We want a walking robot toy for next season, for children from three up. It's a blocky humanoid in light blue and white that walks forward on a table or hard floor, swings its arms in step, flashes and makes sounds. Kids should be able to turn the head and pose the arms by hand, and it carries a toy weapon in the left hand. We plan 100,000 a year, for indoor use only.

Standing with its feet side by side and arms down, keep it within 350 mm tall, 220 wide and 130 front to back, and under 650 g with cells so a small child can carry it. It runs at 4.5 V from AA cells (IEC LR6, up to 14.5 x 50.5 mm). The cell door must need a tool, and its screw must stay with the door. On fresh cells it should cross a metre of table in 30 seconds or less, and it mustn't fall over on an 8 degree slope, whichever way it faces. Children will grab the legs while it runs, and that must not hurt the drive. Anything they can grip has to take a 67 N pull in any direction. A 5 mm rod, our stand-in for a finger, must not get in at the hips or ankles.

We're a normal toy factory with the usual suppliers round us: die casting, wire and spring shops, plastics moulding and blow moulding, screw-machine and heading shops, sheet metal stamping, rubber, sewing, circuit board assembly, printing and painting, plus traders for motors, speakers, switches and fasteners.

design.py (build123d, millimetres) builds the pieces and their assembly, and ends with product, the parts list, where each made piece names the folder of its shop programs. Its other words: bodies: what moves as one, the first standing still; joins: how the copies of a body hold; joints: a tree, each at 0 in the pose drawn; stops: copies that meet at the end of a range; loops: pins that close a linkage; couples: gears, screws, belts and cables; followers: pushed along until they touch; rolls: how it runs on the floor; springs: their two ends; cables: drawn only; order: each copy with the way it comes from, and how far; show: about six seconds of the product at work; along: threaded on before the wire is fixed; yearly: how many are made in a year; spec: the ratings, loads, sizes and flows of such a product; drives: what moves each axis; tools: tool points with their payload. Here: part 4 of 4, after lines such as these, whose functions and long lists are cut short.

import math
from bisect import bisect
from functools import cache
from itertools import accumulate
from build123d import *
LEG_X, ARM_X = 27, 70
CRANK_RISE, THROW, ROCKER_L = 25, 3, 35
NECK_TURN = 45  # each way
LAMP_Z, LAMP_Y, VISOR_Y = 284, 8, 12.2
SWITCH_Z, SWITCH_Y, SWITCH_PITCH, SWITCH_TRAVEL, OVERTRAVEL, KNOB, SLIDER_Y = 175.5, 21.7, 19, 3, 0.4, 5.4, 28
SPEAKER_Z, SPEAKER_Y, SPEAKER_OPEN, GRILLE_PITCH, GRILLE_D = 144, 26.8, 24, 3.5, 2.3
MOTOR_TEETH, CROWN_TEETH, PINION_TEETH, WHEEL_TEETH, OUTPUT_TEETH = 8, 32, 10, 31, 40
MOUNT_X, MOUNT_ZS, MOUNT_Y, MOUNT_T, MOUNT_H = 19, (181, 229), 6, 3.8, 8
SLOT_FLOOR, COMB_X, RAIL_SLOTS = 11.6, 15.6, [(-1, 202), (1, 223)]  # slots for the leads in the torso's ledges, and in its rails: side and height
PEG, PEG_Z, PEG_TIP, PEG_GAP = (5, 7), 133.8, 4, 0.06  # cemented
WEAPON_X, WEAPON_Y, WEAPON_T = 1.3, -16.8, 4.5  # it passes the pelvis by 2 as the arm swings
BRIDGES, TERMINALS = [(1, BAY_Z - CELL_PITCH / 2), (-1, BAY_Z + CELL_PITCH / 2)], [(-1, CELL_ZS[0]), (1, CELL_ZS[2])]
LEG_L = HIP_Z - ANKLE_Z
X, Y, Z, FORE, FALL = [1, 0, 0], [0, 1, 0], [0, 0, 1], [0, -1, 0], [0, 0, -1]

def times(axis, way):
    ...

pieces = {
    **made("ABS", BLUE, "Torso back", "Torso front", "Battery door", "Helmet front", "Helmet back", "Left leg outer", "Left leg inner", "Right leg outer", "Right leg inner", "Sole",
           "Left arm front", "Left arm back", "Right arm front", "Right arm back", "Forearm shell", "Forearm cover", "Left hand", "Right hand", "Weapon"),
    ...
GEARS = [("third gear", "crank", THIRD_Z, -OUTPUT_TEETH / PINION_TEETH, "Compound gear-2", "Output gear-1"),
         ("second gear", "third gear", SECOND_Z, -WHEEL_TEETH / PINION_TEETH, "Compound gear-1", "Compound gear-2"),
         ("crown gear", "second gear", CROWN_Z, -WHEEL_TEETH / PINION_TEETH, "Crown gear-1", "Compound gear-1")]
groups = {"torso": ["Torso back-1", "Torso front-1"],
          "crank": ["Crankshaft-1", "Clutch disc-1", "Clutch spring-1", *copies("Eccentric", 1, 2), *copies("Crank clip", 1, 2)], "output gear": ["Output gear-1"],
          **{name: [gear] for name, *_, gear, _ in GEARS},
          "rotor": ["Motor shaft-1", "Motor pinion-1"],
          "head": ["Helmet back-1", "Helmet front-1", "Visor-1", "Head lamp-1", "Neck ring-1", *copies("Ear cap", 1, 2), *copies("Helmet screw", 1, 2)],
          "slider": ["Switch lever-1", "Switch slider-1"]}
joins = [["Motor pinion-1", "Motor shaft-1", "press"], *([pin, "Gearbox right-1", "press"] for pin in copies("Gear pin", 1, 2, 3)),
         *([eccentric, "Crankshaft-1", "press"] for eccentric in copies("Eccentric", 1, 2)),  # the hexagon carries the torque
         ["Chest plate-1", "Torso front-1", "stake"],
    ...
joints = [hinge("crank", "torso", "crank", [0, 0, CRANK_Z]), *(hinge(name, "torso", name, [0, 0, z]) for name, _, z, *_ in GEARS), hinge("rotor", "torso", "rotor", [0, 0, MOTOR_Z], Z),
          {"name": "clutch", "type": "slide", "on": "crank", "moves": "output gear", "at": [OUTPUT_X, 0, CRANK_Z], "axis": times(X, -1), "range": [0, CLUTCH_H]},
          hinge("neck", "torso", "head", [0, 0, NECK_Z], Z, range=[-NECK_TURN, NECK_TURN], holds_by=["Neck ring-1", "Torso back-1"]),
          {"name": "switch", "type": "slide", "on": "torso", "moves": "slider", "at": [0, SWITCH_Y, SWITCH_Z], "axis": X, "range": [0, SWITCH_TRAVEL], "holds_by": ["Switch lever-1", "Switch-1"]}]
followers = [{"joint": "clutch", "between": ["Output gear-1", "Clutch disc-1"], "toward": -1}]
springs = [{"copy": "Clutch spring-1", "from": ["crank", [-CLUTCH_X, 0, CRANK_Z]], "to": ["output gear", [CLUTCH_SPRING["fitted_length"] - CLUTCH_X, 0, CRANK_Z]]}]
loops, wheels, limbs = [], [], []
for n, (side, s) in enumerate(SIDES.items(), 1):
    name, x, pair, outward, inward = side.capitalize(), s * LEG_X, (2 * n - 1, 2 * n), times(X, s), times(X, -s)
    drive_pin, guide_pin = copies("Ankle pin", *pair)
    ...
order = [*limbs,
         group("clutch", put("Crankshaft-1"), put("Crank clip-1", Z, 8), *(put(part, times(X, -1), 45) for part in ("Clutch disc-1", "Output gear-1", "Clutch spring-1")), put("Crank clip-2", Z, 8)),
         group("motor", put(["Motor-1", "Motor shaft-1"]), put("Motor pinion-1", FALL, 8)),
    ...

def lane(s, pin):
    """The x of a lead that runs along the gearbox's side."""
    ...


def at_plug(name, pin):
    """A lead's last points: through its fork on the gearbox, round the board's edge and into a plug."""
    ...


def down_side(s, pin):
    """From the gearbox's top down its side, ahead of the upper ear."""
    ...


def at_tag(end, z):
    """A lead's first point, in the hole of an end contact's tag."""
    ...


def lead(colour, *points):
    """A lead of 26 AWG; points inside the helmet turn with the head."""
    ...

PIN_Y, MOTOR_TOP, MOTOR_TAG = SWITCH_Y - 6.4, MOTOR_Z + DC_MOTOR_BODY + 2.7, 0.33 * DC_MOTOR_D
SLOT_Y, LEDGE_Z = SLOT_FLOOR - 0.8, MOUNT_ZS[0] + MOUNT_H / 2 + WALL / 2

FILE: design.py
# One rail: three AA cells, 4.5 V, 0.3 A walking and 0.7 A at stall. The slide switch in the plus lead is the stop.
# On the board a 0.5 A resettable fuse and a MOSFET against reversed cells follow it.
# Motor, 0.17 A (0.35 A with the clutch slipping, 0.58 A stalled): its own 0.25 A resettable fuse, which trips if the gears jam, and the motor plug.
# Speaker, 8 ohm, pulses of 0.19 A: voice chip, transistor, speaker plug. Head lamp, 9 mA: flashed by the chip, lamp plug, through the neck.
# The two chest lamps are on the board. There are no sensors.
# The leads are pressed into slots of the torso's rails and ledges, behind the gearbox's ears, and then into the forks on its sides: all inboard of the links.
cables = [
    lead("red", (at_tag(*TERMINALS[0]), (0.9, 0.45, 0)), ((0.7 - MOUNT_X, SLOT_Y, RAIL_SLOTS[0][1]), X), ((lane(-1, -1), SLOT_Y, 198), FALL), *(((-COMB_X, SLOT_Y, LEDGE_Z + past), FALL) for past in (1, -1)),
         ((-13.6, 14.3, 180.2), (0.7, 0.6, -0.3)), ((-4.5, PIN_Y, 180), X), ((0, PIN_Y, SWITCH_Z + 0.2), FALL)),
    lead("red", ((4, PIN_Y, SWITCH_Z + 0.2), Z), ((8.5, PIN_Y, 180), X), ((13.6, 14.3, 180.2), (0.7, -0.6, 0.3)), *(((COMB_X, SLOT_Y, LEDGE_Z + past), Z) for past in (-1, 1)),
         ((lane(1, -1), 6, 204), (0, -0.55, 0.85)), *at_plug("supply", -1)),
    lead("black", (at_tag(*TERMINALS[1]), (-0.85, 0.35, -0.4)), *(((MOUNT_X + past, SLOT_Y, RAIL_SLOTS[1][1]), times(X, -1)) for past in (0.7, -0.7)), ((14.9, 8.5, 219.5), (0, -0.6, -0.8)), *at_plug("supply", 1)),
    *(lead(colour, ((1, -pin * MOTOR_TAG, MOTOR_TOP), (0.85, 0.4 * pin, 0.35)), *down_side(1, pin), *at_plug("motor", pin)) for colour, pin in (("red", -1), ("black", 1))),
    *(lead("yellow", ((1.35 * pin, SPEAKER_Y - 3.9, SPEAKER_Z + 8.9), (-0.6, -0.7, 0.3 + 0.2 * pin)), ((-11, 18.5, 157 + pin), (-0.8, -0.2, 0.5)), ((-COMB_X, 12 + 0.6 * pin, 170), (0, -0.4, 0.9)),
           *(((-COMB_X, 8.6 + 0.6 * pin, LEDGE_Z + past), Z) for past in (-6, 1)), ((lane(-1, pin), 5, 204), (0, -0.55, 0.85)), *at_plug("speaker", pin)) for pin in (1, -1)),
    *(lead(colour, ((1.5 * pin, LAMP_Y + 4, LAMP_Z), times(X, pin)), ((5.5 * pin, LAMP_Y + 4, LAMP_Z), times(X, pin)), ((11 * pin, 11, 277), (0, -0.2, -1)), ((2 * pin, 0, 252), (-0.1 * pin, 0, -1)),
           ((-2, -0.2 - pin, 244), (-0.3, 0, -0.95)), *down_side(-1, pin), *at_plug("lamp", pin)) for colour, pin in (("orange", 1), ("black", -1)))]

STRIDE = round(4 * LEG_L * THROW / CRANK_RISE)  # both legs' strokes in one turn of the crank

product = {
    "name": "Battery walking toy robot", "yearly": 100000, "pieces": pieces, "bodies": groups, "joins": joins, "joints": joints, "loops": loops,
    "stops": [{"joint": "neck", "at": NECK_TURN, "between": ["Helmet back-1", "Torso back-1"]}, {"joint": "neck", "at": -NECK_TURN, "between": ["Helmet front-1", "Torso front-1"]},
              *({"joint": "switch", "at": at, "between": ["Switch lever-1", "Switch-1"]} for at in (0, SWITCH_TRAVEL))],
    "couples": [*({"follows": name, "drive": driver, "ratio": ratio, "between": [gear, mate]} for name, driver, _, ratio, gear, mate in GEARS),
                {"follows": "rotor", "drive": "crown gear", "ratio": CROWN_TEETH / MOTOR_TEETH, "between": ["Motor pinion-1", "Crown gear-1"]}],
    "followers": followers, "springs": springs, "cables": cables, "order": order,
    "rolls": {"along": FORE, "wheels": wheels},
    # Rated: 0.7 mN m through 153.8 : 1 at 60 %. The clutch slips at the peak; the motor would stall at 0.17 N m on new cells and 0.11 at 1.0 V a cell.
    # Walking asks 0.02 N m, at about 7300 rpm of the motor.
    "drives": [{"joint": "crank", "by": ["Motor-1", "Motor shaft-1"], "rated": 0.064, "peak": 0.1, "speed": 285}],
    "tools": [{"on": "Left hand-1", "at": [ARM_X, WEAPON_Y, PEG_Z], "payload_kg": 0.01}],
    "show": [{"move": {"switch": SWITCH_TRAVEL}, "seconds": 0.3}, {"light": True, "seconds": 0.3}, {"move": {"crank": 720, "roll": 2 * STRIDE}, "seconds": 2.6, "steady": True},
             {"move": {"left shoulder": -90, "right shoulder": -30, "neck": NECK_TURN}, "seconds": 0.9}, {"move": {"neck": -20}, "seconds": 0.5},
             {"move": {"crank": 1080, "roll": 3 * STRIDE}, "seconds": 1.3, "steady": True}, {"move": {"left shoulder": 0, "right shoulder": 0, "neck": 0}, "seconds": 0.8}],
    "spec": {"size": [196, 118, 310], "grams": 505, "volts": 4.5},
}
